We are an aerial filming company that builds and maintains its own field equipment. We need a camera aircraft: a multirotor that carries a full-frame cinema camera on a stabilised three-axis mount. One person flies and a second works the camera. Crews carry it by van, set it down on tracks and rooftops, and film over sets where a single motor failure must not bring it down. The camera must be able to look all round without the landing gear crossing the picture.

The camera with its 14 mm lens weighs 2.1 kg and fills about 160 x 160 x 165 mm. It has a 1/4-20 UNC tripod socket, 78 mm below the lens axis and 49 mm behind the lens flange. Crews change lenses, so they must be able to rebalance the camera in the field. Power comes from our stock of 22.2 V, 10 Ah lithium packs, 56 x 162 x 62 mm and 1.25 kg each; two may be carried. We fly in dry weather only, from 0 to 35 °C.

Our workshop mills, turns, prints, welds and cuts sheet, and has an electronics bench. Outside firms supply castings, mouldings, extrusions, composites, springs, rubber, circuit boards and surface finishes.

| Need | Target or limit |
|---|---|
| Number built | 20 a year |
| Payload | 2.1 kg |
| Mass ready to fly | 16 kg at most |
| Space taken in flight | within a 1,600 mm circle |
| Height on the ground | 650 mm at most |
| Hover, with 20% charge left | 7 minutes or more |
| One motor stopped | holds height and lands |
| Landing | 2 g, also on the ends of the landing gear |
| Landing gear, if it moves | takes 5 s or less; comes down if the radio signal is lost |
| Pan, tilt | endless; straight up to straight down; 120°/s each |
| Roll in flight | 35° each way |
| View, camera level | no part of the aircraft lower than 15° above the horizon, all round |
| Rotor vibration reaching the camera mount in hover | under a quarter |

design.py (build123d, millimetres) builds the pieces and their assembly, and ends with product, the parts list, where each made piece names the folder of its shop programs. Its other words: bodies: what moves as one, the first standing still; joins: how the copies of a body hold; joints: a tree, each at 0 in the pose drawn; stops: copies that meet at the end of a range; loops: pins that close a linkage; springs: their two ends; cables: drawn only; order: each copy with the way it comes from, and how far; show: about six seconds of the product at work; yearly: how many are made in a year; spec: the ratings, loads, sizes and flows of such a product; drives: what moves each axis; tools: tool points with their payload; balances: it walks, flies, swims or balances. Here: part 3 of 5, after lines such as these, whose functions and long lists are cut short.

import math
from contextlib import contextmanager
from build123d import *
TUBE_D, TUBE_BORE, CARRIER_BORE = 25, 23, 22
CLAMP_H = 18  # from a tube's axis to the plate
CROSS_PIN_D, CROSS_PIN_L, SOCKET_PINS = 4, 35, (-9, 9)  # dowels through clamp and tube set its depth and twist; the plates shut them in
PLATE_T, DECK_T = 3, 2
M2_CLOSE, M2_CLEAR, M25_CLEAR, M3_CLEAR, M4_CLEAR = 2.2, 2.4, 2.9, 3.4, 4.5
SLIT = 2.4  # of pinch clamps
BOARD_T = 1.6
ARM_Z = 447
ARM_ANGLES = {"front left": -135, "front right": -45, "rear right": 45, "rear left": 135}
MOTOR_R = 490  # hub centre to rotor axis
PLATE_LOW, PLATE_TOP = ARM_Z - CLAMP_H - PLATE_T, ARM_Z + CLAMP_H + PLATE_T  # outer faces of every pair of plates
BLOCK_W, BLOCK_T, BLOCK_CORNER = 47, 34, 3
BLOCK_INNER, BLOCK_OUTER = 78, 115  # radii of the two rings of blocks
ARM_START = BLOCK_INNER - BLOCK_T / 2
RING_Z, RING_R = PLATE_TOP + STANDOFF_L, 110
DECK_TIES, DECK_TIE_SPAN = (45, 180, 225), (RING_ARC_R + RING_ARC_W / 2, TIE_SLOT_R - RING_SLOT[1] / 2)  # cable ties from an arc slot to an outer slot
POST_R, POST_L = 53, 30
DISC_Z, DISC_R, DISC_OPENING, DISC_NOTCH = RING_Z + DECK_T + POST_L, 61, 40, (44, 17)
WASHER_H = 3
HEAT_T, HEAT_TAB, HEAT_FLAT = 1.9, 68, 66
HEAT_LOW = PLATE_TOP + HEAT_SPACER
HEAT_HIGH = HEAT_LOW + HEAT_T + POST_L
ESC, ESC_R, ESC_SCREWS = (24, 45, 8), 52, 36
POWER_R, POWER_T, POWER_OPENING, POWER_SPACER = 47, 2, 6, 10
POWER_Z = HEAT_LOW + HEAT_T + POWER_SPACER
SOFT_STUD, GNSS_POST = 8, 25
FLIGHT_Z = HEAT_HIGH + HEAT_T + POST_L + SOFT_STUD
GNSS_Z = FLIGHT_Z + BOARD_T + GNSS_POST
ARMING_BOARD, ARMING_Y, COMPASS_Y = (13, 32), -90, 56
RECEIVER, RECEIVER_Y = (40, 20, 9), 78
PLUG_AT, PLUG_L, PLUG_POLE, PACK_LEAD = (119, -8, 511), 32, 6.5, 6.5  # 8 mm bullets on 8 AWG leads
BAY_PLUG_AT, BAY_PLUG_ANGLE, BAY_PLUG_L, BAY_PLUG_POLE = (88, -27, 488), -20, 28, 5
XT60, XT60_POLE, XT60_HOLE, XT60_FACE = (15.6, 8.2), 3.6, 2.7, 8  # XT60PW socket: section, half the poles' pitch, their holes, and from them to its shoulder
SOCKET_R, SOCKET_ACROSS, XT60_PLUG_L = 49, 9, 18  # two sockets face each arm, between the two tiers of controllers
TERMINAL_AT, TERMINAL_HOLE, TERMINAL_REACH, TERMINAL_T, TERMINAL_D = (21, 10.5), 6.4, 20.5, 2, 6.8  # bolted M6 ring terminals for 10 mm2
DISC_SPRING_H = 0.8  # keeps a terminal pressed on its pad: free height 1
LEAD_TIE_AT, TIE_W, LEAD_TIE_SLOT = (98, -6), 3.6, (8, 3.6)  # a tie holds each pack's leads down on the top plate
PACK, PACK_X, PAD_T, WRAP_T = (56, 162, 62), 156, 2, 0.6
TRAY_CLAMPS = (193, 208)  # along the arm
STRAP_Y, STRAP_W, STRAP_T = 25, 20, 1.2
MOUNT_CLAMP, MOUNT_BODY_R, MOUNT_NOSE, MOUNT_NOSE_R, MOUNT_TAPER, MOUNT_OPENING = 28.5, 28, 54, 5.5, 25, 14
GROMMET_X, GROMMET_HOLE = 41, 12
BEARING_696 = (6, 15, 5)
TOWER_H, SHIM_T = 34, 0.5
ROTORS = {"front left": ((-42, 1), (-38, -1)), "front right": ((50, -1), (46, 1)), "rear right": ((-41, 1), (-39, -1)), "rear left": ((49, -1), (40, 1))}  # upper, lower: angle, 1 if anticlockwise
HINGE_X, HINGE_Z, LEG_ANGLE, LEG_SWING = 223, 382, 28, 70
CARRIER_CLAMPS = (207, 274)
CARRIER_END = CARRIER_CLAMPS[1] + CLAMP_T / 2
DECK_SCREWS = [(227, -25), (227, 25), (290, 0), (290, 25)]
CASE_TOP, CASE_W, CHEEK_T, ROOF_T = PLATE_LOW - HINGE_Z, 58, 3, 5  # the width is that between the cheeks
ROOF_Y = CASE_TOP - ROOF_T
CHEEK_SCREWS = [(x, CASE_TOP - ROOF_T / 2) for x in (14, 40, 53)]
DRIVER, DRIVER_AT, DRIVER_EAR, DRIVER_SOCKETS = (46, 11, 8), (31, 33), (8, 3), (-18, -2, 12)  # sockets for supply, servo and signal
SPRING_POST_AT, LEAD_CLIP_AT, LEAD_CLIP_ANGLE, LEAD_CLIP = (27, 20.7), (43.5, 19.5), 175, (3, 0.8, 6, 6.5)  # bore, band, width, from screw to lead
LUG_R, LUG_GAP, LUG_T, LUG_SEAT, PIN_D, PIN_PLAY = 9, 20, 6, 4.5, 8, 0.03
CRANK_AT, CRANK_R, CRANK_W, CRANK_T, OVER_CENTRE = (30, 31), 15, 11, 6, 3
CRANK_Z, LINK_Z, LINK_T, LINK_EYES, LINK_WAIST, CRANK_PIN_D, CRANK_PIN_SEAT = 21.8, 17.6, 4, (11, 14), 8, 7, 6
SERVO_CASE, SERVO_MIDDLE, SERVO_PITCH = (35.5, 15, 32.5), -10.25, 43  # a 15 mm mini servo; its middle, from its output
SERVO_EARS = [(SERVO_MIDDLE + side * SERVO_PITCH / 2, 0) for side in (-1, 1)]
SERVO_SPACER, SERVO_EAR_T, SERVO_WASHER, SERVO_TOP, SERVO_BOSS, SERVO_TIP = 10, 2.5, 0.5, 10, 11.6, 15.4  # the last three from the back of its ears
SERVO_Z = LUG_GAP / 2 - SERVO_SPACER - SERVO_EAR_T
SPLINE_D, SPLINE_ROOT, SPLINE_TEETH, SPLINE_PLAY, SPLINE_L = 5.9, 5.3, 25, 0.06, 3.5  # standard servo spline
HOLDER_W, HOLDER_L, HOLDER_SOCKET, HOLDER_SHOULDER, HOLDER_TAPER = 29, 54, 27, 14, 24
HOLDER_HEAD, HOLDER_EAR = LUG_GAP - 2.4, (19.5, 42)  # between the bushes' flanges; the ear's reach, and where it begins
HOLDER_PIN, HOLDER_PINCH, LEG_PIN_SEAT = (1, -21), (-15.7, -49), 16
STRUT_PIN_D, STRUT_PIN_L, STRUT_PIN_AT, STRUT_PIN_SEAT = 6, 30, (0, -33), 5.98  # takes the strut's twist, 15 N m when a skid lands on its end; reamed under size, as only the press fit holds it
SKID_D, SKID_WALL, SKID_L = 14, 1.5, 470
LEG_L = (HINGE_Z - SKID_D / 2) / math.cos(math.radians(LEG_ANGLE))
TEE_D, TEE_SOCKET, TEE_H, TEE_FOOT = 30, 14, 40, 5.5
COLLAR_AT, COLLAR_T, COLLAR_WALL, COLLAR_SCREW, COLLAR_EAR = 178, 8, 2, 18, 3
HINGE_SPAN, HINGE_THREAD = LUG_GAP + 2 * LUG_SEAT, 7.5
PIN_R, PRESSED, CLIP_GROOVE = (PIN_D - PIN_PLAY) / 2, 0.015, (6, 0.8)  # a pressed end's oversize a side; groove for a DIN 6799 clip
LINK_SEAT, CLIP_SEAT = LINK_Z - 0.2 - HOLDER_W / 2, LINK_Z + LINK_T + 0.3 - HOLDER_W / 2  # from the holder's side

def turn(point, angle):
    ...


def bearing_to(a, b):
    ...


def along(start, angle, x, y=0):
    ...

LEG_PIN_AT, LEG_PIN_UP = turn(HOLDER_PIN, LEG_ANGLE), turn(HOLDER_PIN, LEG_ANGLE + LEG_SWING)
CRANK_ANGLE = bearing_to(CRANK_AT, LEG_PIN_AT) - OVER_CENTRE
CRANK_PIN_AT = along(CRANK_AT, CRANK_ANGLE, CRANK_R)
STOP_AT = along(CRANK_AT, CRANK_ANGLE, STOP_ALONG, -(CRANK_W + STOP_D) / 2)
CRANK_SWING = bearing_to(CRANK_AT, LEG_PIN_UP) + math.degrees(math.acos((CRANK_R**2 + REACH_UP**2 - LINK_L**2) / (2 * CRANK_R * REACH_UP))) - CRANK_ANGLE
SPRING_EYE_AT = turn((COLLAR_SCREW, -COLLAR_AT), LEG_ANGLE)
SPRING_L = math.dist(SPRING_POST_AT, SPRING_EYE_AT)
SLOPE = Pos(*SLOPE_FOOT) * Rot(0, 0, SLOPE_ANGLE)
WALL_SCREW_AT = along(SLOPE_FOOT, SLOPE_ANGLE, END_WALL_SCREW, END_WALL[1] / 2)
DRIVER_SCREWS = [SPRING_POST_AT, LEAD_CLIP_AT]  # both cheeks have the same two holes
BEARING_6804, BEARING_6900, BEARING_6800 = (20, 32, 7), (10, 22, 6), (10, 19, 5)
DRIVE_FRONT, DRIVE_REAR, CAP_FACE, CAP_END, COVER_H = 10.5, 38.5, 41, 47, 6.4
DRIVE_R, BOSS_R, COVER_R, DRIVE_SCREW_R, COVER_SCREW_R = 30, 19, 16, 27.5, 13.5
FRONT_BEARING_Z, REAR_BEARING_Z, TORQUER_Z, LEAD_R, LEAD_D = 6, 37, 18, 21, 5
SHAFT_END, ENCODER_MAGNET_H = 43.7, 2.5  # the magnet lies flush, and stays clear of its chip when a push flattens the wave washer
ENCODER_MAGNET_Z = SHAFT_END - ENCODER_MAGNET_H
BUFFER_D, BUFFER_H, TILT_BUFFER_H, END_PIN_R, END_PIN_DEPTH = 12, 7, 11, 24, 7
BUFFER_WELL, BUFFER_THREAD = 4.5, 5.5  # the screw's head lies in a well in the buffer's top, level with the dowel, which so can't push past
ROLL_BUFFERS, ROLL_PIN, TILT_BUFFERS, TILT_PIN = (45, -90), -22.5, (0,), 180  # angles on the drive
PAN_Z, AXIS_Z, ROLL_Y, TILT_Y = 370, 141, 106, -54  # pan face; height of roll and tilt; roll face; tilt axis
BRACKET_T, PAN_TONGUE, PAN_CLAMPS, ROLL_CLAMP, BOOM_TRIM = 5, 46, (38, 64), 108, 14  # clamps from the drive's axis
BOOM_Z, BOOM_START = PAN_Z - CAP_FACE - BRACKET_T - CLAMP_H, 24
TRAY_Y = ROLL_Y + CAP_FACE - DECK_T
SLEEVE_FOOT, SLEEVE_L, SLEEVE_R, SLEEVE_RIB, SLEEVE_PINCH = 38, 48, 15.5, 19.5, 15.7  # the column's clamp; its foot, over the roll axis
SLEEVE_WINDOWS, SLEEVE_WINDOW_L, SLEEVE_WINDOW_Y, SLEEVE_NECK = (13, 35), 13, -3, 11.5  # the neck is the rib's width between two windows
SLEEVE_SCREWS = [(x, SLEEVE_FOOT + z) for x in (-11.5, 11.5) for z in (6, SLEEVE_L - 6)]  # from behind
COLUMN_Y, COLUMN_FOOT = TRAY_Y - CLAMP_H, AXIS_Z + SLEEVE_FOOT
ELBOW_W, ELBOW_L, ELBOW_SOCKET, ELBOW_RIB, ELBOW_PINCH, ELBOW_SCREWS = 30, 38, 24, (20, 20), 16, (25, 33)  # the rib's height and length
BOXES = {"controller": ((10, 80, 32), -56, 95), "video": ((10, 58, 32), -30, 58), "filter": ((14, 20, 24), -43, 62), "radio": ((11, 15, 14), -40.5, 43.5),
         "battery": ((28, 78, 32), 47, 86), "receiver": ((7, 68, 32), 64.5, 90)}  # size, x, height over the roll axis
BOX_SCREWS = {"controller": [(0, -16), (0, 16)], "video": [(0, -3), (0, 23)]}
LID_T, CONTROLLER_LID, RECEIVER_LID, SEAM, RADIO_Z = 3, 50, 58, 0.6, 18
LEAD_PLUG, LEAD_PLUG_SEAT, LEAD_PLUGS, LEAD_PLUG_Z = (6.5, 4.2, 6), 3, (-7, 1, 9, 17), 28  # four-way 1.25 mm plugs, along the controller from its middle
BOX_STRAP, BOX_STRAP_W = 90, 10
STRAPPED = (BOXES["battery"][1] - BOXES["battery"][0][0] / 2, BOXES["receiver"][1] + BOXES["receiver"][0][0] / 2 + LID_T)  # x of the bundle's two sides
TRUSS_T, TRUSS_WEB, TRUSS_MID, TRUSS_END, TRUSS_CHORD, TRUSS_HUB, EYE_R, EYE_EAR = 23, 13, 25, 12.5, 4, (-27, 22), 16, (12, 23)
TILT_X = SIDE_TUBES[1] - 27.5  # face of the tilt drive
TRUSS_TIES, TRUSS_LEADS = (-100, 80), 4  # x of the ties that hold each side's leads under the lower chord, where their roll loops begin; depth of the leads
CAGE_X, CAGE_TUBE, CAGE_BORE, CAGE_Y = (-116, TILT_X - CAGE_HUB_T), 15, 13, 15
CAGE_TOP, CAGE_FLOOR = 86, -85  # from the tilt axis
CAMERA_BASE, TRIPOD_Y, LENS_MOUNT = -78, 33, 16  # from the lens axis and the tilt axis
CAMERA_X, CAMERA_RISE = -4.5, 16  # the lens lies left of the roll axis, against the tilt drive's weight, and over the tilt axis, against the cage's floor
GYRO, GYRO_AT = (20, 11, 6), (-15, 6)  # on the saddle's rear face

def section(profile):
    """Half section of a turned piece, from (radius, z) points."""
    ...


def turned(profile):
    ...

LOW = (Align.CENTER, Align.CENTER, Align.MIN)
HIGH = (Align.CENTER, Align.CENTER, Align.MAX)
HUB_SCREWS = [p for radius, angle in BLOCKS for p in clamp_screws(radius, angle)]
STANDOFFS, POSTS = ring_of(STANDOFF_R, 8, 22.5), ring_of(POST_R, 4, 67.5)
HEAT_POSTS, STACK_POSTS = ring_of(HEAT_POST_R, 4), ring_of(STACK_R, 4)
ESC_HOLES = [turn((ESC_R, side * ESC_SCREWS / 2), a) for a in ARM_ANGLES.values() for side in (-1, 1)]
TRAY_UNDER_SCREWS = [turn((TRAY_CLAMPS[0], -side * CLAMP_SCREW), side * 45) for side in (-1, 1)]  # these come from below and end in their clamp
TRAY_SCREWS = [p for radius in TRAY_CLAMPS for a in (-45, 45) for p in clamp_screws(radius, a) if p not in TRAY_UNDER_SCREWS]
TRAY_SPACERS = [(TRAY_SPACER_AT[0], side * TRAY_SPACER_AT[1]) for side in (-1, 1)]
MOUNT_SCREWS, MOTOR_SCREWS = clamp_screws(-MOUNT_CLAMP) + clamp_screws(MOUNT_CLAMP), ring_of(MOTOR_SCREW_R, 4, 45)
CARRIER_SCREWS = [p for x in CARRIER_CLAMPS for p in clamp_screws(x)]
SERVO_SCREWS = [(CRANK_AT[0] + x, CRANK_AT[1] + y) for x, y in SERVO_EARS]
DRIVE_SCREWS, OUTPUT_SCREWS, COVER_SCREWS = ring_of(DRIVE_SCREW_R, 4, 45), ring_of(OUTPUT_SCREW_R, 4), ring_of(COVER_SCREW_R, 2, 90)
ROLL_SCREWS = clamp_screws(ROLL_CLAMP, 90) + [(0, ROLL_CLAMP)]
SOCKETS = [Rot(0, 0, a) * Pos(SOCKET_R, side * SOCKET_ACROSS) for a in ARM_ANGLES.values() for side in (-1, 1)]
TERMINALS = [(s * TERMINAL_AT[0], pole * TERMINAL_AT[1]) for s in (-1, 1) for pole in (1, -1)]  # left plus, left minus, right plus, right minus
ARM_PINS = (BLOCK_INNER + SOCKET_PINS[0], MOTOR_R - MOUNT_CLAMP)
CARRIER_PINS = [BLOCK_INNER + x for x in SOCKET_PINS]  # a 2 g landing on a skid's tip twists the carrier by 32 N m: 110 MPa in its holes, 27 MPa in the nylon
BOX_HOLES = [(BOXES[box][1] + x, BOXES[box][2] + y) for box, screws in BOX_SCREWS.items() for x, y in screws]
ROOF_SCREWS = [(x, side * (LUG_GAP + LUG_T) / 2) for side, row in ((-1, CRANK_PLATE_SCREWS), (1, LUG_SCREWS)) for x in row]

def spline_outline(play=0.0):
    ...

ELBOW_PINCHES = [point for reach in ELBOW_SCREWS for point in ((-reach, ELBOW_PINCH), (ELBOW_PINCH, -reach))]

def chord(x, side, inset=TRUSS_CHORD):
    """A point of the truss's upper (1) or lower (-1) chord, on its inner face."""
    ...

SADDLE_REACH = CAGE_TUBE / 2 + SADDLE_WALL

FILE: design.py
def make_tube_tie(leads):
    """Drawn closed round a tube, and a bundle of this radius that lies on its +x side."""
    apart = TUBE_D / 2 + leads
    lean = math.degrees(math.acos((TUBE_D / 2 - leads) / apart))
    with BuildPart() as tie:
        with BuildSketch():
            for grown, mode in ((STRAP_T, Mode.ADD), (0, Mode.SUBTRACT)):
                big, small = TUBE_D / 2 + grown, leads + grown
                Circle(big, mode=mode)
                with Locations((apart, 0)):
                    Circle(small, mode=mode)
                Polygon(turn((big, 0), -lean), along((apart, 0), -lean, small), along((apart, 0), lean, small), turn((big, 0), lean), align=None, mode=mode)
        extrude(amount=TIE_W / 2, both=True)
    return tie.part


def make_bullet_plug(length, pole):
    """A mated pair of two-pole bullet plugs; the leads leave along z."""
    with BuildPart() as plug:
        with Locations((0, -pole, 0), (0, pole, 0)):
            Cylinder(0.86 * pole, length)
        with BuildSketch():
            SlotOverall(4 * pole, 2 * pole, rotation=90)
        extrude(amount=length / 2 - 1)
    return plug.part


def xt60_section(inset):
    """Across x, standing on z = 0; two bevelled corners are the key."""
    with BuildSketch() as shape:
        with Locations((0, XT60[1] / 2)):
            Rectangle(XT60[0] - 2 * inset, XT60[1] - 2 * inset)
        chamfer(shape.vertices().group_by(Axis.X)[0], 2.5 - 0.6 * inset)
    return shape.sketch


def make_controller_socket():
    with BuildPart() as body:
        with Locations((-2, 0, 0)):
            Box(XT60_FACE + 2, *XT60, align=(Align.MIN, Align.CENTER, Align.MIN))
        extrude(Plane.YZ.offset(XT60_FACE) * xt60_section(0.88), 7.4)
        with Locations((0, -XT60_POLE), (0, XT60_POLE)):
            Cylinder(XT60_HOLE / 2 - 0.1, POWER_T + 0.8, align=HIGH)
    return body.part


def make_controller_plug():
    with BuildPart() as plug:
        extrude(Plane.YZ.offset(XT60_FACE) * xt60_section(0), XT60_PLUG_L)
        extrude(Plane.YZ.offset(XT60_FACE) * xt60_section(0.9), 7.6, mode=Mode.SUBTRACT)
    return plug.part


def make_ring_terminal():
    """The bolt stands on the origin, and the lead leaves along x."""
    with BuildPart() as terminal:
        with BuildSketch():
            Circle(5.5)
            Polygon((0, -5.5), (6, -5.5), (12, -2), (12, 2), (6, 5.5), (0, 5.5), align=None)
            Circle(TERMINAL_HOLE / 2, mode=Mode.SUBTRACT)
        extrude(amount=TERMINAL_T)
        with Locations(Plane.YZ.offset(TERMINAL_REACH) * Pos(0, TERMINAL_D / 2)):
            Cylinder(TERMINAL_D / 2, 9, align=HIGH)
            Cylinder(2.4, 8, align=HIGH, mode=Mode.SUBTRACT)
    return terminal.part


def make_disc_spring():
    return turned([(3.1, DISC_SPRING_H - 0.7), (6.25, 0), (6.25, 0.7), (3.1, DISC_SPRING_H)])  # drawn as pressed


def make_heat_post():
    return turned([(0, -6), (1.5, -6), (1.5, 0), (3, 0), (3, POST_L), (1.5, POST_L), (1.5, POST_L - 8), (0, POST_L - 8)])


def make_cased_unit(size, holes=(), corner=2):
    """An electronics case standing on z = 0, with M2.5 holes in its underside."""
    with BuildPart() as case:
        Box(*size, align=LOW)
        fillet(case.edges().filter_by(Axis.Z), corner)
        chamfer(case.edges().group_by(Axis.Z)[-1], corner / 3)
        if holes:
            with Locations(*holes):
                Cylinder(1.25, 5, align=LOW, mode=Mode.SUBTRACT)
    return case.part


def lidded_unit(box, side, length, middle):
    """A case with a ribbed lid on one side."""
    width, _, depth = size = BOXES[box][0]
    with BuildPart() as unit:
        add(make_cased_unit(size, BOX_SCREWS.get(box, ()), 1.5))
        with BuildSketch(Plane((side * width / 2, middle, depth / 2), (0, 1, 0), (side, 0, 0))):
            RectangleRounded(length, depth - 2, 2)
        extrude(amount=LID_T)
        with Locations(*[(side * (width / 2 + LID_T), middle, depth / 2 + 5 * k) for k in range(-2, 3)]):
            Box(2, length - 8, 2, mode=Mode.SUBTRACT)
    return unit.part


def make_gimbal_controller():
    width, length, _ = BOXES["controller"][0]
    with BuildPart() as unit:
        add(lidded_unit("controller", -1, CONTROLLER_LID, (length - CONTROLLER_LID) / 2 - 2))
        with Locations(*[Plane((width / 2 - LEAD_PLUG_SEAT, y, LEAD_PLUG_Z), (0, 1, 0), (1, 0, 0)) for y in LEAD_PLUGS]):
            Box(LEAD_PLUG[0] - 2 * PRESSED, LEAD_PLUG[1] - 2 * PRESSED, LEAD_PLUG[2], align=LOW, mode=Mode.SUBTRACT)
    return unit.part


def make_lead_plug():
    with BuildPart() as plug:
        Box(*LEAD_PLUG, align=LOW)
        chamfer(plug.edges().group_by(Axis.Z)[0], 0.3)
        with Locations((0, 0, LEAD_PLUG[2])):
            Box(LEAD_PLUG[0] + 0.8, LEAD_PLUG[1] + 0.8, 1, align=HIGH)  # finger rim
    return plug.part


def make_video_transmitter():
    _, length, depth = size = BOXES["video"][0]
    with BuildPart() as unit:
        add(make_cased_unit(size, BOX_SCREWS["video"], 1))
        with Locations((0, 0, depth)):
            with GridLocations(2.6, 0, 3, 1):
                Box(1.3, length, 6, mode=Mode.SUBTRACT)  # cooling fins
        with Locations(Plane((0, length / 2, depth / 2), z_dir=(0, 1, 0))):
            add(turned([(0, 0), (4, 0), (4, 9), (3, 10), (2.4, 52), (1.6, 54), (0, 54)]))  # stub antenna
    return unit.part


def make_supply_filter():
    width, _, depth = size = BOXES["filter"][0]
    with BuildPart() as unit:
        add(make_cased_unit(size, corner=3))
        with Locations((0, -1, depth + 1.5)):
            Torus(width / 2 - 2.5, 2.5)  # choke
    return unit.part


def make_tuning_radio():
    _, length, depth = size = BOXES["radio"][0]
    with BuildPart() as unit:
        add(make_cased_unit(size, corner=1))
        with Locations((0, -2, depth)):
            Box(6, 6, 0.8, align=LOW)  # screening can
        with Locations(Pos(0, 1 - length / 2, depth - 3) * Rot(0, 0, 30) * Rot(90, 0, 0)):
            Cylinder(0.3, 14, align=LOW)  # wire antenna
    return unit.part


def make_gimbal_battery():
    width, length, depth = size = BOXES["battery"][0]
    with BuildPart() as pack:
        Box(*size, align=LOW)
        chamfer(pack.edges().filter_by(Axis.Z).sort_by_distance((-width, -length, 0))[0], 5)
        fillet(pack.edges().filter_by(Axis.Z), 2)
        chamfer(pack.edges().group_by(Axis.Z)[-1], 1.2)
        with BuildSketch(Plane.XY.offset(depth)):
            RectangleRounded(width - 9, length - 12, 2)  # sunk panel
        extrude(amount=-SEAM, mode=Mode.SUBTRACT)
        with BuildSketch(Plane((0, length / 2 - 4, depth / 2), (1, 0, 0), (0, -1, 0))):
            Rectangle(width, depth)
            RectangleRounded(width - 2 * SEAM, depth - 2 * SEAM, 2, mode=Mode.SUBTRACT)  # seam of the end cap
        extrude(amount=SEAM, mode=Mode.SUBTRACT)
    return pack.part


def make_camera_receiver():
    return lidded_unit("receiver", 1, RECEIVER_LID, 2)


def flight_board(side):
    with BuildPart() as board:
        with BuildSketch():
            RectangleRounded(side, side, 1.5, rotation=45)
        extrude(amount=BOARD_T)
        with Locations(*STACK_POSTS):
            Hole(1.6)
    return board.part


def make_flight_controller():
    with BuildPart() as unit:
        add(flight_board(52))
        with Locations(Pos(0, 0, BOARD_T) * Rot(0, 0, 45)):
            Box(24, 24, 9, align=LOW)  # shielded inertial units and barometer
            with PolarLocations(21, 4):
                Box(6, 26, 7, align=LOW)  # sockets
    return unit.part


def make_gnss_board():
    with BuildPart() as unit:
        add(flight_board(54))
        with Locations(Rot(0, 0, 45)):
            Box(17, 22, 3, align=HIGH)  # receiver module
            with PolarLocations(21, 4):
                Box(6, 18, 6, align=HIGH)  # sockets
    return unit.part


def make_patch_antenna():
    with BuildPart() as patch:
        with BuildSketch(Plane.XY.offset(BOARD_T)):
            RectangleRounded(25, 25, 2, rotation=45)
        extrude(amount=4)
    return patch.part


def make_patch_electrode():
    with BuildPart() as electrode:
        with Locations(Pos(0, 0, BOARD_T + 4) * Rot(0, 0, 45)):
            Box(20, 20, 0.3, align=LOW)
            Cylinder(1, 0.8, align=LOW)  # feed pin
    return electrode.part


def make_compass():
    with BuildPart() as compass:
        Box(29, 5, 3.5, align=LOW)
        Box(8, 5, 6, align=LOW)
    return compass.part

def make_servo_case():
    with BuildPart() as case:
        with Locations((SERVO_MIDDLE, 0, SERVO_TOP)):
            Box(*SERVO_CASE, align=HIGH)
        fillet(case.edges().filter_by(Axis.Z), 1)
        with BuildSketch():
            with Locations((SERVO_MIDDLE, 0)):
                RectangleRounded(SERVO_PITCH + 6, SERVO_CASE[1], 1.6)
            with Locations(*SERVO_EARS):
                Circle(2, mode=Mode.SUBTRACT)
        extrude(amount=SERVO_EAR_T)
        Cylinder(6.5, SERVO_BOSS, align=LOW)
        with Locations((0, 0, SERVO_BOSS)):
            Hole(3.15, 2)
    return case.part


def make_servo_output():
    with BuildPart() as output:
        with BuildSketch(Plane.XY.offset(SERVO_BOSS)):
            Polygon(*spline_outline(), align=None)
        extrude(amount=SERVO_TIP - SERVO_BOSS)
        with Locations((0, 0, SERVO_BOSS)):
            Cylinder(SPLINE_D / 2, 2, align=HIGH)
    return output.part


def make_retract_driver():
    """Lies on the crank cheek, in its side view; three buttons set the ends of the stroke."""
    (x, y), (width, thickness) = DRIVER_AT, DRIVER_EAR
    with BuildPart() as driver:
        with Locations(DRIVER_AT):
            add(make_cased_unit(DRIVER, corner=1.5))
        with BuildSketch():
            for ear_x, ear_y in DRIVER_SCREWS:
                SlotCenterPoint((ear_x, (ear_y + y) / 2), (ear_x, ear_y), width)
            with Locations(*DRIVER_SCREWS):
                Circle(M3_CLEAR / 2, mode=Mode.SUBTRACT)
        extrude(amount=thickness)
        with Locations(*[(x + across, y - DRIVER[1] / 2, DRIVER[2]) for across in DRIVER_SOCKETS]):
            Box(9, 8, 8, mode=Mode.SUBTRACT)
        with Locations((x - 4, y + 2, DRIVER[2])):
            with GridLocations(10, 0, 3, 1):
                Cylinder(1.3, 0.6, align=LOW)
    return driver.part


def make_lead_clip():
    """The screw stands on the origin, and the lead runs along y."""
    bore, band, width, reach = LEAD_CLIP
    with BuildPart() as clip:
        with BuildSketch(Plane.XZ):
            with Locations((-width / 2, 0)):
                Rectangle(reach + width / 2, 2 * band, align=(Align.MIN, Align.MIN))
            with Locations((reach, bore / 2 + band)):
                Circle(bore / 2 + band)
                Circle(bore / 2, mode=Mode.SUBTRACT)
        extrude(amount=width / 2, both=True)
        Hole(M3_CLEAR / 2)
    return clip.part


def make_helper_spring():
    """Runs down along -y from the eye of its wire tail to the eye of its coil."""
    with BuildPart() as spring:
        Torus(1.45, 0.4)
        with Locations((0, -SPRING_L)):
            Torus(1.95, 0.4)
        with Locations(Rot(90, 0, 0)):
            add(turned([(0, 1.4), (0.35, 1.4), (0.35, SPRING_L - 94), (1.8, SPRING_L - 93), (1.8, SPRING_L - 87), (0.35, SPRING_L - 86), (0.35, SPRING_L - 79), (3.3, SPRING_L - 77),
                        (3.3, SPRING_L - 10), (0.35, SPRING_L - 8), (0.35, SPRING_L - 1.9), (0, SPRING_L - 1.9)]))
    return spring.part


def make_torquer_stack():
    with BuildPart() as stack:
        Cylinder(25, 14, align=LOW)
        Hole(17.5)
        with PolarLocations(17.5, 18):
            Box(2.4, 1.2, 14, align=LOW, mode=Mode.SUBTRACT)  # slot mouths between the teeth
    return stack.part


def make_torquer_windings():
    with BuildPart() as windings:
        for face, out in ((0, -1), (14, 1)):
            revolve(section([(18.8, face), (23.4, face), (23.4, face + 2.8 * out), (22.2, face + 4 * out), (20, face + 4 * out), (18.8, face + 2.8 * out)]), Axis.Z)
            with Locations((0, 0, face + 4 * out)):
                with PolarLocations(21.1, 18):
                    Box(6.6, 0.8, 6, mode=Mode.SUBTRACT)  # between the coils
    return windings.part


def make_torquer_rotor():
    with BuildPart() as rotor:
        with Locations((0, 0, 7)):
            Cylinder(16.9, 18)
            Hole(13)
            with PolarLocations(16.9, 20):
                Box(4.3, 0.5, 18, mode=Mode.SUBTRACT)  # between the magnets
    return rotor.part


def make_magnet():
    return turned([(0, 0), (2.85, 0), (3, 0.2), (3, ENCODER_MAGNET_H - 0.2), (2.85, ENCODER_MAGNET_H), (0, ENCODER_MAGNET_H)])


# The camera has its lens axis along -y through the origin. Rows: z, x from and to, y from and to, corner
CAMERA_BODY = [(CAMERA_BASE, -89, 59, 0, 49, 10), (-74, -92, 62, -3, 52, 13), (-40, -93, 63, -3, 52, 13), (0, -93, 63, -3, 52, 13), (31, -93, 63, -3, 52, 13), (41, -90, 60, 0, 50, 14), (48, -82, 52, 8, 47, 14)]
CAMERA_PRISM = [(27, -44, 44, -8, 53, 14), (47, -38, 38, -15, 55, 12), (59, -30, 30, -15, 55, 11), (69, -24, 24, -7, 54, 10), (75, -17, 17, 10, 52, 8)]
CAMERA_GRIP = [(-76, -88, -58, -20, 25, 13), (-50, -91, -55, -25, 25, 16), (-8, -91, -56, -27, 25, 16), (5, -91, -58, -23, 25, 15), (13, -91, -58, -22, 25, 15), (21, -91, -54, -29, 25, 17),
               (28, -91, -52, -29, 25, 17), (35, -90, -50, -22, 25, 17), (44, -84, -48, -4, 25, 11)]


def make_camera_body():
    with BuildPart() as body:
        for rows in (CAMERA_BODY, CAMERA_PRISM, CAMERA_GRIP):
            for z, x0, x1, y0, y1, corner in rows:
                with BuildSketch(Plane.XY.offset(z)):
                    with Locations(((x0 + x1) / 2, (y0 + y1) / 2)):
                        RectangleRounded(x1 - x0, y1 - y0, corner)
            loft(ruled=rows is not CAMERA_PRISM)
        with BuildSketch(Plane.YZ.offset(-70)):
            with Locations((2, -60)):
                RectangleRounded(34, 32, 12)  # upright grip
        extrude(amount=122)
        with Locations(Plane.XZ):
            Cylinder(39, LENS_MOUNT, align=LOW)  # lens mount
            with Locations((-45, 8), (-45, -3), (45, -2), (-46, -30)):
                Cylinder(4.2, 7, align=LOW)  # function and release buttons
        with Locations(Pos(-68, -19, 30) * Rot(40, 0, 0)):
            Cylinder(5.5, 8)  # shutter button
        with Locations(Pos(-68, -2, 36) * Rot(0, 90, 90)):
            Cylinder(10, 5)  # main dial
        with Locations(*[(x, 14, 45) for x in (-73, -61, -49)], *[(44, y, 45) for y in (16, 26, 36)]):
            Cylinder(3.2, 5, align=LOW)  # top buttons
        with Locations((0, 25, 72)):
            Box(24, 22, 6, align=LOW)  # flash shoe
        with Locations((0, 27, 76)):
            Box(13, 22, 3, align=LOW, mode=Mode.SUBTRACT)
        with Locations((0, 24, 76)):
            Cylinder(2, 0.8, align=LOW)  # its contact
        with BuildSketch(Plane.XY.offset(39)):
            with Locations((-85, 33), (55, 33)):
                SlotOverall(17, 7, rotation=90)  # wells of the strap lugs
        extrude(amount=10, mode=Mode.SUBTRACT)
        with Locations((-85, 33, 39), (55, 33, 39)):
            Box(2, 12, 3.5, align=LOW)  # strap lugs
        with Locations((0, 54, 54)):
            Box(40, 12, 24)  # eyecup
        with Locations((-5, 52, -8)):
            Box(76, 2, 56)  # rear screen
        with Locations((0, TRIPOD_Y, CAMERA_BASE)):
            Cylinder(3.175, 7, align=LOW, mode=Mode.SUBTRACT)  # 1/4-20 UNC tripod socket
    return body.part


def make_camera_display():
    with BuildPart() as display:
        with BuildSketch(Plane.XY.offset(CAMERA_BODY[-1][0])):
            with Locations((-58, 32)):
                RectangleRounded(36, 20, 2)
        extrude(amount=0.8)
    return display.part


def make_lens_barrel():
    """Along z, from the camera's mount."""
    with BuildPart() as barrel:
        revolve(section([(0, 0), (32, 0), (32, 5), (35.5, 6), (35.5, 14), (37.5, 15), (37.5, 42), (36.5, 43), (39, 52), (43, 64), (43.5, 88), (41.5, 88), (40.5, 68), (35, 62), (0, 62)]), Axis.Z)
        with Locations((0, 0, 28)):
            with PolarLocations(37.5, 60):
                Box(1.4, 1.4, 22, mode=Mode.SUBTRACT)  # ribs of the focus ring
        with BuildSketch(Plane.YZ):
            with Locations((0, 101)):
                Ellipse(41, 34)  # the hood's side cut-outs
        extrude(amount=50, both=True, mode=Mode.SUBTRACT)
    return barrel.part


def make_lens_glass():
    with BuildPart() as glass:
        with BuildSketch(Plane.XZ):
            with BuildLine():
                Polyline((0, 76), (0, 62), (34, 62))
                RadiusArc((34, 62), (0, 76), -48.3)
            make_face()
        revolve(axis=Axis.Z)
    return glass.part


# Where each copy sits, with which body it moves, and when it goes in

PLACES, BODIES, JOINS, BENCHES = {}, {"airframe": []}, [], [[]]
UP, DOWN, FORE, AFT = (0, 0, 1), (0, 0, -1), (0, -1, 0), (0, 1, 0)
FLIP = Rot(180, 0, 0)
SIDES = {"left": -1, "right": 1}


def spot(frame, x=0, y=0, z=0):
    return [round(v, 3) for v in (frame * Pos(x, y, z)).position]


def heading(frame, way):
    return [round(v, 5) for v in (frame * Pos(*way)).position - frame.position]


def frame_at(origin, x_dir, z_dir):
    return Location(Plane(origin, x_dir, z_dir))


def pattern(frame, points, z, turned_over=False):
    return [frame * Pos(x, y, z) * (FLIP if turned_over else Pos()) for x, y in points]


def register(name, places, body):
    known = PLACES.setdefault(name, [])
    copies = [f"{name}-{len(known) + k + 1}" for k in range(len(places))]
    known += places
    BODIES.setdefault(body, []).extend(copies)
    return copies


def fit(name, places, body="airframe", way=UP, travel=25, **step):
    """One step of assembly. The copies come from this way, which is given in the first one's own axes."""
    places = places if isinstance(places, list) else [places]
    copies = register(name, places, body)
    BENCHES[-1].append({"put": copies[:], **(step or {"from": heading(places[0], way), "travel": travel})})
    return copies


def fit_unit(parts, way=UP, travel=25):
    """The parts of one bought unit, as (name, place, body), go in together."""
    copies = [register(name, [place], body)[0] for name, place, body in parts]
    BENCHES[-1].append({"put": copies, "from": heading(parts[0][1], way), "travel": travel})
    return copies


def fit_bearing(size, place, housing, shaft, way=UP, travel=25):
    return fit_unit([(f"Bearing {size} outer ring", place, housing), (f"Bearing {size} inner ring", place, shaft)], way, travel)


def join(copies, to, kind):
    JOINS.extend([copy, to[0], kind] for copy in copies)


@contextmanager
def built_aside(name, way, travel):
    BENCHES.append([])
    yield
    steps = BENCHES.pop()
    BENCHES[-1] += [{"group": name, "steps": steps}, {"put": ["@" + name], "from": list(way), "travel": travel}]


JOINTS, DRIVES, LOOPS, STOPS, SPRINGS, CABLES = [], [], [], [], [], []
WORLD = Pos()


def hinge(name, on, frame, sweep=None, **words):
    JOINTS.append({"name": name, "type": "hinge", "on": on, "moves": name, "at": spot(frame), "axis": heading(frame, UP), **({"range": sweep} if sweep else {}), **words})


def mount_frame(arm, level):
    """On the outer face of a motor plate; x runs outboard, z toward the propeller."""
    return Rot(0, 0, ARM_ANGLES[arm]) * Pos(MOTOR_R, 0, ARM_Z) * (FLIP if level == "lower" else WORLD) * Pos(0, 0, CLAMP_H + PLATE_T)


def rotor_frame(arm, level):
    angle = ROTORS[arm][level == "lower"][0] - ARM_ANGLES[arm]
    return mount_frame(arm, level) * Rot(0, 0, -angle if level == "lower" else angle)


def build_motor(arm, level):
    rotor, fixed, turning = f"{arm} {level} rotor", mount_frame(arm, level), rotor_frame(arm, level)
    base = fit("Motor base", fixed)
    rings = [fit_bearing(696, fixed, "airframe", rotor, DOWN, 10)]
    fit("Bearing spacer", fixed * Pos(0, 0, TOWER_H / 2), rotor, travel=TOWER_H)
    rings.append(fit_bearing(696, fixed * Pos(0, 0, TOWER_H - BEARING_696[2]), "airframe", rotor, UP, 10))
    join([outer for outer, inner in rings], base, "press")
    core = fit_unit([("Stator core", fixed, "airframe"), ("Stator windings", fixed, "airframe")], UP, 30)[:1]
    join(core, base, "glue")
    with built_aside(rotor, heading(fixed, UP), 45):  # balanced to G2.5 with putty in the bell once the magnets are in
        bell = fit("Motor bell", turning, rotor)
        join(bell, fit("Motor shaft", turning, rotor, UP, 50), "press")
        ring = fit("Motor ring", turning, rotor, DOWN, 10)
        join(ring, bell, "glue")
        magnets = fit("Rotor magnets", turning, rotor, DOWN, 20)
        join(magnets, ring, "glue")
        fit("Shim", turning * Pos(0, 0, TOWER_H), rotor, DOWN, 40)
    fit("E-clip 5", turning * Pos(0, 0, -0.78), rotor, (-1, 0, 0), 12)
    with built_aside(f"{arm} {level} plate", heading(fixed, DOWN), 15):
        plate = fit(f"{level.capitalize()} motor plate", fixed * Pos(0, 0, -PLATE_T))
        if level == "upper":
            join(fit("Press nut", pattern(fixed, MOUNT_SCREWS, 0), travel=5), plate, "press")
        fit("Grommet", fixed * Pos(GROMMET_X, 0), travel=8)
        if level == "upper" and "front" in arm:  # these two mark the nose
            fit("Blue washer", fixed * Pos(MOUNT_NOSE, 0), travel=5)
            fit("Button screw M3x12", fixed * Pos(MOUNT_NOSE, 0, WASHER_H), travel=15)
            fit("Lock nut M3", fixed * Pos(MOUNT_NOSE, 0, -PLATE_T) * FLIP, travel=8)
    fit("Motor screw, thread lock", pattern(fixed, MOTOR_SCREWS, -PLATE_T, True), travel=12)
    hinge(rotor, "airframe", Pos(spot(fixed)))
    DRIVES.append({"joint": rotor, "by": core + magnets, "rated": 0.8, "peak": 1.2, "speed": 42000})


def cross_pins(frame, stations, clamp):
    """Down through a clamp and its tube, which runs along the frame's x."""
    join(fit("Cross pin", pattern(frame, [(x, 0) for x in stations], -CROSS_PIN_L / 2), travel=40), clamp, "press")


def build_arm(arm):
    frame = Rot(0, 0, ARM_ANGLES[arm]) * Pos(0, 0, ARM_Z)
    tube = fit("Arm tube", frame * Pos(ARM_START, 0) * Rot(0, 90, 0))
    root = fit("Hub socket", frame * Pos(BLOCK_INNER, 0), way=(-1, 0, 0), travel=BLOCK_T + 5)
    join(root, tube, "clamp")
    cross_pins(frame, ARM_PINS[:1], root)
    for over in (True, False):
        halves = fit("Tube clamp", pattern(frame, [(MOTOR_R - MOUNT_CLAMP, 0), (MOTOR_R + MOUNT_CLAMP, 0)], 0, over))
        join(halves, tube, "clamp")
    cross_pins(frame, ARM_PINS[1:], halves)
    for level, way in (("upper", UP), ("lower", DOWN)):
        with built_aside(f"{arm} {level} motor", way, 20):
            build_motor(arm, level)
    fit("Cap screw M3x45", pattern(mount_frame(arm, "lower"), MOUNT_SCREWS, 0), travel=50)
    return tube


def build_power_board():
    top = POWER_Z + POWER_T
    board = fit("Power board", Pos(0, 0, POWER_Z))
    join(fit("Controller socket", [Pos(0, 0, top) * seat for seat in SOCKETS], travel=8), board, "solder")
    fit("Button screw M6x16", pattern(WORLD, TERMINALS, POWER_Z, True), travel=20)
    fit("Ring terminal", [Pos(x, y, top) * Rot(0, 0, 0 if x > 0 else 180) for x, y in TERMINALS], travel=20)  # crimped on the packs' leads and sleeved
    fit("Disc spring", pattern(WORLD, TERMINALS, top + TERMINAL_T), travel=15)
    fit("Lock nut M6", pattern(WORLD, TERMINALS, top + TERMINAL_T + DISC_SPRING_H), travel=15)


def build_bay():
    """The heat plates come off upward, with the hub left closed."""
    plate = fit("Top plate", Pos(0, 0, PLATE_TOP - PLATE_T))
    join(fit("Press nut", pattern(WORLD, HUB_SCREWS, PLATE_TOP), travel=5), plate, "press")
    fit("Threaded spacer 8", pattern(WORLD, HEAT_POSTS, PLATE_TOP))
    fit("Button screw M3x6", pattern(WORLD, HEAT_POSTS, PLATE_TOP - PLATE_T, True), travel=8)
    with built_aside("lower heat plate", UP, 20):
        fit("Heat plate", Pos(0, 0, HEAT_LOW))
        fit("Speed controller", [Rot(0, 0, a) * Pos(ESC_R, 0, HEAT_LOW + HEAT_T) for a in ARM_ANGLES.values()])
        fit("Button screw M2.5x6", pattern(WORLD, ESC_HOLES, HEAT_LOW, True), travel=8)
        fit("Threaded spacer 10", pattern(WORLD, STACK_POSTS, HEAT_LOW + HEAT_T))
        fit("Button screw M3x6", pattern(WORLD, STACK_POSTS, HEAT_LOW, True), travel=8)
        with built_aside("power board", UP, 20):
            build_power_board()
        fit("Button screw M3x6", pattern(WORLD, STACK_POSTS, POWER_Z + POWER_T), travel=8)
    fit("Heat post", pattern(WORLD, HEAT_POSTS, HEAT_LOW + HEAT_T), travel=10)
    ties = [frame_at((s * LEAD_TIE_AT[0], LEAD_TIE_AT[1], PLATE_TOP + (PACK_LEAD - PLATE_T) / 2), AFT, (1, 0, 0)) for s in SIDES.values()]
    join(fit("Lead tie", ties, in_place="tied"), plate, "tie")
    with built_aside("upper heat plate", UP, 40):
        fit("Heat plate", Pos(0, 0, HEAT_HIGH))
        fit("Speed controller", [Rot(0, 0, a) * Pos(ESC_R, 0, HEAT_HIGH) * FLIP for a in ARM_ANGLES.values()])
        fit("Button screw M2.5x6", pattern(WORLD, ESC_HOLES, HEAT_HIGH + HEAT_T), travel=8)
        fit("Stack post", pattern(WORLD, STACK_POSTS, HEAT_HIGH + HEAT_T))
        fit("Button screw M3x8", pattern(WORLD, STACK_POSTS, HEAT_HIGH, True), travel=10)
    fit("Button screw M3x8", pattern(WORLD, HEAT_POSTS, HEAT_HIGH + HEAT_T), travel=10)
    for k, seat in enumerate(SOCKETS):
        join(fit("Controller plug", Pos(0, 0, POWER_Z + POWER_T) * seat, way=(1, 0, 0), travel=20), [f"Controller socket-{k + 1}"], "press")
    fit("Red standoff", pattern(WORLD, STANDOFFS, PLATE_TOP))
    fit("Button screw M3x10", pattern(WORLD, STANDOFFS, PLATE_TOP - PLATE_T, True), travel=12)


def build_hub():
    fit("Bottom plate", Pos(0, 0, PLATE_LOW))
    fit("Hub spacer", [Rot(0, 0, angle) * Pos(BLOCK_INNER, 0, ARM_Z) for angle in (90, 270)], travel=40)
    seats = [Rot(0, 0, angle) * Pos(BLOCK_OUTER, 0, ARM_Z) for angle in ARM_ANGLES.values()]
    lower = fit("Hub block", [seat * FLIP for seat in seats], way=DOWN)
    with built_aside("carrier", UP, 30):
        carrier = fit("Carrier tube", frame_at((-CARRIER_END, 0, ARM_Z), UP, (1, 0, 0)))
        for angle in (0, 180):
            frame = Rot(0, 0, angle) * Pos(0, 0, ARM_Z)
            root = fit("Hub socket", frame * Pos(BLOCK_INNER, 0), way=(1, 0, 0), travel=220)
            join(root, carrier, "clamp")
            cross_pins(frame, CARRIER_PINS, root)
    tubes = {0: carrier}
    for arm, angle in ARM_ANGLES.items():
        with built_aside(f"{arm} arm", UP, 30):
            tubes[angle % 360] = build_arm(arm)
    for *halves, angle in zip(lower, fit("Hub block", seats), ARM_ANGLES.values()):
        join(halves, tubes[angle % 360], "clamp")
    with built_aside("electronics bay", UP, 20):
        build_bay()
    fit("Cap screw M3x50", pattern(WORLD, HUB_SCREWS, PLATE_LOW, True), travel=55)
    return tubes


def build_decks():
    with built_aside("ring deck", UP, 10):
        deck = fit("Ring deck", Pos(0, 0, RING_Z))
        fit("Threaded spacer 30", pattern(WORLD, POSTS, RING_Z + DECK_T))
        fit("Button screw M3x8", pattern(WORLD, POSTS, RING_Z, True), travel=10)
        join(fit("Arming board", Pos(0, ARMING_Y, RING_Z + DECK_T)), deck, "glue")  # mounting tape here and under radios, compass, gyro and pads
        join(fit("Pilot receiver", Pos(0, RECEIVER_Y, RING_Z + DECK_T)), deck, "glue")
        join(fit("Deck tie", [Rot(0, 0, a) * frame_at((sum(DECK_TIE_SPAN) / 2, 0, RING_Z + DECK_T / 2), (1, 0, 0), FORE) for a in DECK_TIES], in_place="tied"), deck, "tie")
    fit("Blue washer", pattern(WORLD, STANDOFFS, RING_Z + DECK_T), travel=5)
    fit("Button screw M3x12", pattern(WORLD, STANDOFFS, RING_Z + DECK_T + WASHER_H), travel=15)
    fit("Soft stud", pattern(WORLD, STACK_POSTS, FLIGHT_Z - SOFT_STUD), travel=8)
    fit("Flight controller", Pos(0, 0, FLIGHT_Z))
    fit("Threaded spacer 25", pattern(WORLD, STACK_POSTS, FLIGHT_Z + BOARD_T), travel=8)
    disc = fit("Top disc", Pos(0, 0, DISC_Z))
    fit("Blue washer", pattern(WORLD, POSTS, DISC_Z + DECK_T), travel=5)
    fit("Button screw M3x12", pattern(WORLD, POSTS, DISC_Z + DECK_T + WASHER_H), travel=15)
    board, patch, electrode = fit_unit([(name, Pos(0, 0, GNSS_Z), "airframe") for name in ("Satellite receiver", "Patch antenna", "Patch electrode")])
    join([board, electrode], [patch], "glue")  # one bought unit: the patch is taped and soldered on, its electrode fired on
    fit("Black screw M3x6", pattern(WORLD, STACK_POSTS, GNSS_Z + BOARD_T), travel=8)
    join(fit("Compass", Pos(0, COMPASS_Y, DISC_Z + DECK_T)), disc, "glue")


def build_tray(side, tubes):
    angle = 90 - 90 * SIDES[side]
    frame = Rot(0, 0, angle)
    for arm, facing in ((angle - 45, 0), (angle + 45, 180)):
        inner, outer = pattern(Rot(0, 0, arm), [(radius, 0) for radius in TRAY_CLAMPS], ARM_Z)
        join(fit("Tray clamp", inner * Rot(0, 0, facing)) + fit("Tube clamp", outer) + fit("Tube clamp", [inner * FLIP, outer * FLIP]), tubes[arm % 360], "clamp")
    with built_aside(f"{side} keel", DOWN, 45):
        keel = fit("Tray keel", frame * Pos(0, 0, PLATE_LOW))
        join(fit("Press nut", pattern(frame, TRAY_SCREWS, PLATE_LOW, True), travel=5), keel, "press")
        fit("Tray spacer", pattern(frame, TRAY_SPACERS, PLATE_LOW + PLATE_T))
        fit("Button screw M3x10", pattern(frame, TRAY_SPACERS, PLATE_LOW, True), travel=12)
    fit("Cap screw M3x30", pattern(frame, TRAY_UNDER_SCREWS, PLATE_LOW, True), travel=35)
    tray_plate = fit("Battery tray", frame * Pos(0, 0, PLATE_TOP - PLATE_T))
    fit("Cap screw M3x50", pattern(frame, TRAY_SCREWS, PLATE_TOP), travel=55)
    fit("Countersunk screw M3x10", pattern(frame, TRAY_SPACERS, PLATE_TOP), travel=12)
    join(fit("Battery pad", frame * Pos(PACK_X, 0, PLATE_TOP)), tray_plate, "glue")
    return tray_plate


def bay_plug(s):
    """The plug of a retract's supply: z runs outboard, and its poles lie one above the other."""
    c, n = turn((1, 0), BAY_PLUG_ANGLE)
    return frame_at((s * BAY_PLUG_AT[0], *BAY_PLUG_AT[1:]), (-n, s * c, 0), (s * c, n, 0))


def strap_pack(side, tray_plate):
    s, middle = SIDES[side], PLATE_TOP + PAD_T + PACK[2] / 2
    fit("Retract plug", bay_plug(s), travel=50)
    wrap = fit_unit([(name, Pos(s * PACK_X, 0, middle), "airframe") for name in ("Pack wrap", "Pack cells")])
    straps = fit("Pack strap", [frame_at((s * PACK_X, y, middle - (PAD_T + PLATE_T) / 2), (1, 0, 0), FORE) for y in (-STRAP_Y, STRAP_Y)], in_place="tied")
    join(straps, wrap, "tie")
    join(straps, tray_plate, "tie")
    fit("Power plug", Pos(s * PLUG_AT[0], *PLUG_AT[1:]))


def side_view(s, z=0, point=(0, 0), angle=0):
    """A frame in a retract's side view; z runs forward on the right and aft on the left."""
    return frame_at((s * HINGE_X, 0, HINGE_Z), (s, 0, 0), (0, -s, 0)) * Pos(*point, z) * Rot(0, 0, angle)


def bolt_across_leg(screw, s, leg, points, grip):
    """Heads forward, lock nuts behind."""
    seats = [turn(point, LEG_ANGLE) for point in points]
    fit(screw, [side_view(s, s * grip / 2, seat) * (WORLD if s > 0 else FLIP) for seat in seats], leg, travel=grip + 12)
    fit("Lock nut M3", [side_view(s, -s * grip / 2, seat, LEG_ANGLE + 90) * (FLIP if s > 0 else WORLD) for seat in seats], leg, travel=10)


def build_leg(side):
    s, leg = SIDES[side], f"{side} leg"
    frame = side_view(s, angle=LEG_ANGLE)
    holder = fit("Leg holder", frame, leg)
    for face in (frame, frame * FLIP):
        join(fit("Hinge bush", face * Pos(0, 0, HOLDER_HEAD / 2), leg, travel=10), holder, "press")
    join(fit("Leg pin", frame * Pos(*HOLDER_PIN, HOLDER_W / 2), leg, travel=18), holder, "press")
    with built_aside(f"{side} strut", heading(frame, FORE), 45):
        tee = fit("Skid tee", frame * Pos(0, -LEG_L), leg)
        skid = fit("Skid", frame * Pos(0, -LEG_L), leg, UP, SKID_L / 2 + TEE_D)
        strut = fit("Strut tube", frame * Pos(0, TEE_SOCKET - LEG_L) * Rot(-90, 0, 0) * Rot(0, 0, 90), leg, UP, 30)
        join(strut + skid, tee, "glue")
    join(holder, strut, "clamp")
    join(fit("Strut dowel", frame * Pos(*STRUT_PIN_AT, -STRUT_PIN_L / 2), leg, travel=35), holder, "press")
    bolt_across_leg("Cap screw M3x35", s, leg, [HOLDER_PINCH], HOLDER_W)
    return strut


def build_leg_drive(side):
    """Servo, leg and linkage on the crank plate."""
    s, leg, crank_body, link_body = SIDES[side], f"{side} leg", f"{side} crank", f"{side} link"
    unit, outer = side_view(s), LUG_GAP / 2 + LUG_T
    plate = fit("Crank plate", side_view(s, LUG_GAP / 2))
    stop = fit("Stop dowel", side_view(s, LUG_GAP / 2, STOP_AT), travel=10)
    join(stop + fit("Crank bush", side_view(s, LUG_GAP / 2, CRANK_AT), travel=10), plate, "press")
    fit("Plain spacer 10", pattern(unit, SERVO_SCREWS, LUG_GAP / 2, True), travel=5)
    servo = fit_unit([("Servo case", side_view(s, SERVO_Z, CRANK_AT), "airframe"), ("Servo output", side_view(s, SERVO_Z, CRANK_AT, CRANK_ANGLE), crank_body)], DOWN, 15)
    fit("Washer M3", pattern(unit, SERVO_SCREWS, SERVO_Z, True), travel=30)
    fit("Cap screw M3x18", pattern(unit, SERVO_SCREWS, SERVO_Z - SERVO_WASHER, True), travel=30)
    fit("Hinge pin", side_view(s, -HINGE_SPAN / 2), way=DOWN, travel=10)
    fit("Button screw M3x8", side_view(s, outer), travel=10)
    with built_aside(leg, heading(unit, DOWN), 30):
        strut = build_leg(side)
    fit("Hinge lug", side_view(s, -outer), way=DOWN, travel=20)
    fit("Button screw M3x8", side_view(s, -outer) * FLIP, travel=10)
    with built_aside(crank_body, heading(unit, UP), 20):
        crank = fit("Crank", side_view(s, CRANK_Z, CRANK_AT, CRANK_ANGLE), crank_body)
        fit("Link", side_view(s, LINK_Z, CRANK_PIN_AT, bearing_to(CRANK_PIN_AT, LEG_PIN_AT)), link_body, DOWN, 15)
        join(fit("Crank pin", side_view(s, CRANK_Z, CRANK_PIN_AT), crank_body, DOWN, 15), crank, "press")
    fit("E-clip 6", side_view(s, HOLDER_W / 2 + CLIP_SEAT + 0.05, LEG_PIN_AT), leg, (-1, 0, 0), 12)
    hinge(leg, "airframe", unit, [0, LEG_SWING], lifted=True)
    hinge(crank_body, "airframe", side_view(s, CRANK_Z, CRANK_AT), [0, round(CRANK_SWING, 1)], lifted=True)
    hinge(link_body, crank_body, side_view(s, LINK_Z + LINK_T / 2, CRANK_PIN_AT))
    LOOPS.append({"between": [link_body, leg], "at": spot(side_view(s, LINK_Z + LINK_T / 2, LEG_PIN_AT)), "axis": [0, -s, 0]})
    STOPS.append({"joint": crank_body, "at": 0, "between": crank + stop})
    DRIVES.append({"joint": crank_body, "by": servo, "rated": 0.8, "peak": 2.4, "speed": 40})  # the driver slows the servo to about 3 s a stroke
    return strut


def close_retract(side):
    """Roof, cheeks and end wall round the drive, and the driver on the crank cheek."""
    s = SIDES[side]
    unit, inner, outer = side_view(s), CASE_W / 2, CASE_W / 2 + CHEEK_T
    roof = unit * Pos(0, ROOF_Y) * Rot(-90, 0, 0)
    fit("Retract roof", roof, travel=10)
    fit("Black countersunk screw M3x10", pattern(roof, ROOF_SCREWS, ROOF_T), travel=12)
    with built_aside(f"{side} plain cheek", heading(unit, DOWN), 35):
        fit("Plain cheek", side_view(s, -outer))
        fit("Spring post", side_view(s, 0, SPRING_POST_AT), travel=5)
        fit("Black button screw M2.5x8", side_view(s, -outer, SPRING_POST_AT) * FLIP, travel=10)
        clip = side_view(s, -inner, LEAD_CLIP_AT, LEAD_CLIP_ANGLE)
        fit("Lead clip", clip, travel=5)
        fit("Button screw M3x10", clip * Pos(0, 0, -CHEEK_T) * FLIP, travel=12)
        fit("Lock nut M3", clip * Pos(0, 0, 2 * LEAD_CLIP[1]), travel=8)
    fit("Black button screw M2.5x8", pattern(unit, CHEEK_SCREWS, -outer, True), travel=10)
    fit("End wall", unit * SLOPE * Rot(-90, 0, 0), way=DOWN, travel=10)
    fit("Black screw M2x6", side_view(s, -outer, WALL_SCREW_AT) * FLIP, travel=8)
    with built_aside(f"{side} crank cheek", heading(unit, UP), 10):
        plate = fit("Crank cheek", side_view(s, inner))
        join(fit("Cheek bush", side_view(s, inner, CRANK_AT) * FLIP, travel=6), plate, "press")
    fit("Black button screw M2.5x8", pattern(unit, CHEEK_SCREWS, outer), travel=10)  # the crank's stub has brought the cheek into line
    fit("Black screw M2x6", side_view(s, outer, WALL_SCREW_AT), travel=8)
    fit("Retract driver", side_view(s, outer), travel=10)
    fit("Black button screw M3x6", side_view(s, outer + DRIVER_EAR[1], DRIVER_SCREWS[0]), travel=10)
    fit("Button screw M3x6", side_view(s, outer + DRIVER_EAR[1], DRIVER_SCREWS[1]), travel=10)


def build_retract(side, carrier):
    s, leg = SIDES[side], f"{side} leg"
    plan = frame_at((0, 0, PLATE_LOW + PLATE_T / 2), (s, 0, 0), (0, 0, s))
    seats = [(s * x, 0) for x in CARRIER_CLAMPS]
    for over in (True, False):
        halves = fit("Tube clamp", pattern(WORLD, seats, ARM_Z, over))
        join(halves, carrier, "clamp")
    for x, half in zip(CARRIER_CLAMPS, halves):
        cross_pins(Pos(0, 0, ARM_Z), [s * x], [half])
    with built_aside(f"{side} retract", DOWN, 20):
        strut = build_leg_drive(side)
        close_retract(side)
        collar, eye = side_view(s, 0, turn((0, -COLLAR_AT), LEG_ANGLE), LEG_ANGLE), side_view(s, 0, SPRING_POST_AT, bearing_to(SPRING_POST_AT, SPRING_EYE_AT) + 90)
        spring = fit("Helper spring", eye, in_place="opened")
        for half in (collar, collar * Rot(0, 180, 0)):
            join(fit("Strut collar", half, leg), strut, "clamp")
        bolt_across_leg("Cap screw M3x16", s, leg, [(x, -COLLAR_AT) for x in (-COLLAR_SCREW, COLLAR_SCREW)], SLIT + 2 * COLLAR_EAR)
        fit("Retract deck", plan, way=(0, 0, s))
        fit("Button screw M3x8", pattern(WORLD, [(s * x, y) for x, y in DECK_SCREWS], PLATE_LOW + PLATE_T), travel=10)
    fit("Clamp strip", pattern(WORLD, seats, PLATE_TOP - PLATE_T))
    fit("Cap screw M3x50", pattern(WORLD, [(s * x, y) for x, y in CARRIER_SCREWS], PLATE_TOP), travel=55)
    SPRINGS.append({"copy": spring[0], "from": ["airframe", spot(eye)], "to": [leg, spot(side_view(s, 0, SPRING_EYE_AT))]})


PAN_FRAME = frame_at((0, 0, PAN_Z), (-1, 0, 0), DOWN)
ROLL_FRAME = frame_at((0, ROLL_Y, AXIS_Z), (-1, 0, 0), AFT)
TILT_FRAME = frame_at((TILT_X, TILT_Y, AXIS_Z), UP, (1, 0, 0))
TRUSS_FRAME = frame_at((0, ROLL_Y, AXIS_Z), (1, 0, 0), FORE)
TRAY_FRAME = frame_at((0, TRAY_Y, AXIS_Z), (1, 0, 0), FORE)
CAGE_FRAME = Pos(0, TILT_Y, AXIS_Z)
CAMERA_FRAME = CAGE_FRAME * Pos(CAMERA_X, 0, CAMERA_RISE)
GYRO_FRAME = CAGE_FRAME * frame_at((CAMERA_X + GYRO_AT[0], CAGE_Y + SADDLE_REACH, CAGE_FLOOR + GYRO_AT[1]), (1, 0, 0), AFT)
LEAD_PLUG_FRAMES = [TRAY_FRAME * Pos(*BOXES["controller"][1:]) * frame_at((BOXES["controller"][0][0] / 2 - LEAD_PLUG_SEAT, y, LEAD_PLUG_Z), (0, 1, 0), (1, 0, 0)) for y in LEAD_PLUGS]

def build_drive(joint, frame, case, output, speed, bracket=None, buffers=(), buffer_h=BUFFER_H):
    """A gimbal drive, with its housing on one body and its shaft on the other."""
    housing = fit("Drive housing", frame, case)
    join(fit_bearing(6804, frame * Pos(0, 0, FRONT_BEARING_Z), case, output, UP, 35)[:1], housing, "press")
    motor = frame * Pos(0, 0, TORQUER_Z)
    stack = fit_unit([("Torquer stack", motor, case), ("Torquer windings", motor, case)], UP, 28)[:1]
    join(stack, housing, "glue")
    with built_aside(f"{joint} shaft", heading(frame, UP), 45):
        shaft = fit("Drive shaft", frame, output)
        rotor = fit("Torquer rotor", motor, output, UP, 30)
        join(rotor + fit("Encoder magnet", frame * Pos(0, 0, ENCODER_MAGNET_Z), output, UP, 5), shaft, "glue")
    join(fit_bearing(6900, frame * Pos(0, 0, REAR_BEARING_Z), case, output, UP, 10)[1:], shaft, "press")
    fit("Wave washer", frame * Pos(0, 0, REAR_BEARING_Z + BEARING_6900[2]), case, travel=5)
    outermost, face = fit("Drive cap", frame, case, travel=12), CAP_FACE
    if bracket:
        outermost, face = fit(bracket, frame * Pos(0, 0, CAP_FACE), case, travel=10), CAP_FACE + BRACKET_T
        fit("Cap screw M2.5x12", pattern(frame, DRIVE_SCREWS, CAP_FACE + BRACKET_T), case, travel=15)
    else:
        fit("Cap screw M2.5x8", pattern(frame, DRIVE_SCREWS[:2], CAP_FACE), case, travel=10)
    join(fit("Long cable bush" if bracket else "Cable bush", frame * Pos(LEAD_R, 0, face), case, travel=12), outermost, "press")
    fit("Encoder board", frame * Pos(0, 0, CAP_END), case, travel=5)
    fit("Encoder cover", frame * Pos(0, 0, CAP_END + BOARD_T), case, travel=8)
    fit("Cap screw M2x12", pattern(frame, COVER_SCREWS, CAP_END + BOARD_T + COVER_H), case, travel=15)
    if buffers:
        seats, grip = [turn((DRIVE_SCREW_R, 0), angle) for angle in buffers], buffer_h - BUFFER_WELL
        fit(f"{joint.capitalize()} buffer", pattern(frame, seats, DRIVE_FRONT, True), case, travel=10)
        fit(f"Cap screw M2.5x{grip + BUFFER_THREAD:g}", pattern(frame, seats, DRIVE_FRONT - grip, True), case, travel=15)
    DRIVES.append({"joint": joint, "by": stack + rotor if case != joint else rotor + stack, "rated": 0.42, "peak": 1.2, "speed": speed})


def build_column():
    build_drive("roll", ROLL_FRAME, "pan", "roll", 100, "Roll bracket", ROLL_BUFFERS)
    with built_aside("gimbal electronics", UP, 20):
        plate = fit("Gimbal tray", TRAY_FRAME * Pos(0, 0, -DECK_T), "pan")
        seats = {name: TRAY_FRAME * Pos(x, height) for name, (size, x, height) in BOXES.items()}
        controller = fit("Gimbal controller", seats["controller"], "pan")
        join(fit("Lead plug", LEAD_PLUG_FRAMES, "pan", travel=6), controller, "press")
        video = fit("Video transmitter", seats["video"], "pan")
        fit("Button screw M2.5x6", pattern(TRAY_FRAME, BOX_HOLES, -DECK_T, True), "pan", travel=8)
        join(fit("Supply filter", seats["filter"], "pan") + fit("Camera receiver", seats["receiver"], "pan"), plate, "glue")
        join(fit("Tuning radio", seats["radio"] * Pos(0, 0, RADIO_Z), "pan", (-1, 0, 0), 10), video, "glue")
        battery = fit("Gimbal battery", seats["battery"], "pan")
        strap = fit("Gimbal strap", Pos(sum(STRAPPED) / 2, TRAY_Y + (DECK_T - BOXES["battery"][0][2]) / 2, AXIS_Z + BOX_STRAP), "pan", in_place="tied")
        join(strap, battery, "tie")
        join(strap, plate, "tie")
    with built_aside("column", FORE, 20):
        bend, foot = frame_at((0, COLUMN_Y, BOOM_Z), AFT, (1, 0, 0)), Pos(0, COLUMN_Y, COLUMN_FOOT)
        elbow = fit("Column elbow", bend, "pan")
        column = fit("Column tube", foot * Rot(0, 0, 90), "pan", DOWN, 30)
        boom = fit("Boom tube", frame_at((0, BOOM_START, BOOM_Z), UP, AFT), "pan", DOWN, 30)
        fit("Cap screw M3x25", pattern(bend, ELBOW_PINCHES, ELBOW_W / 2), "pan", travel=28)
        join(column + boom, elbow, "clamp")
        join(fit("Pinch clamp", frame_at((0, COLUMN_Y, AXIS_Z + ROLL_CLAMP), UP, AFT), "pan", (-1, 0, 0), 80), column, "clamp")
        join(fit("Column clamp", foot, "pan", DOWN, 55), column, "clamp")
        fit("Black screw M3x12", [foot * frame_at((SLEEVE_NECK / 2, -SLEEVE_PINCH, z), UP, (1, 0, 0)) for z in SLEEVE_WINDOWS], "pan", travel=15)
        join(fit("Pinch clamp", [frame_at((0, y, BOOM_Z), AFT, UP) for y in PAN_CLAMPS], "pan", (-1, 0, 0), 50), boom, "clamp")
    fit("Cap screw M3x45", pattern(TRAY_FRAME, ROLL_SCREWS, 2 * CLAMP_H), "pan", travel=50)
    fit("Cap screw M3x12", pattern(TRAY_FRAME, SLEEVE_SCREWS, -DECK_T - BRACKET_T, True), "pan", travel=15)


def under_chord(x):
    """In the middle of the leads that are tied under the truss's lower chord; x runs along it to the right, and z forward."""
    slope = bearing_to(chord(x, -1), chord(x + 1, -1))
    return TRUSS_FRAME * Pos(*chord(x, -1), TRUSS_T - TRUSS_WEB / 2) * Rot(0, 0, slope) * Pos(0, -TRUSS_CHORD - TRUSS_LEADS / 2)
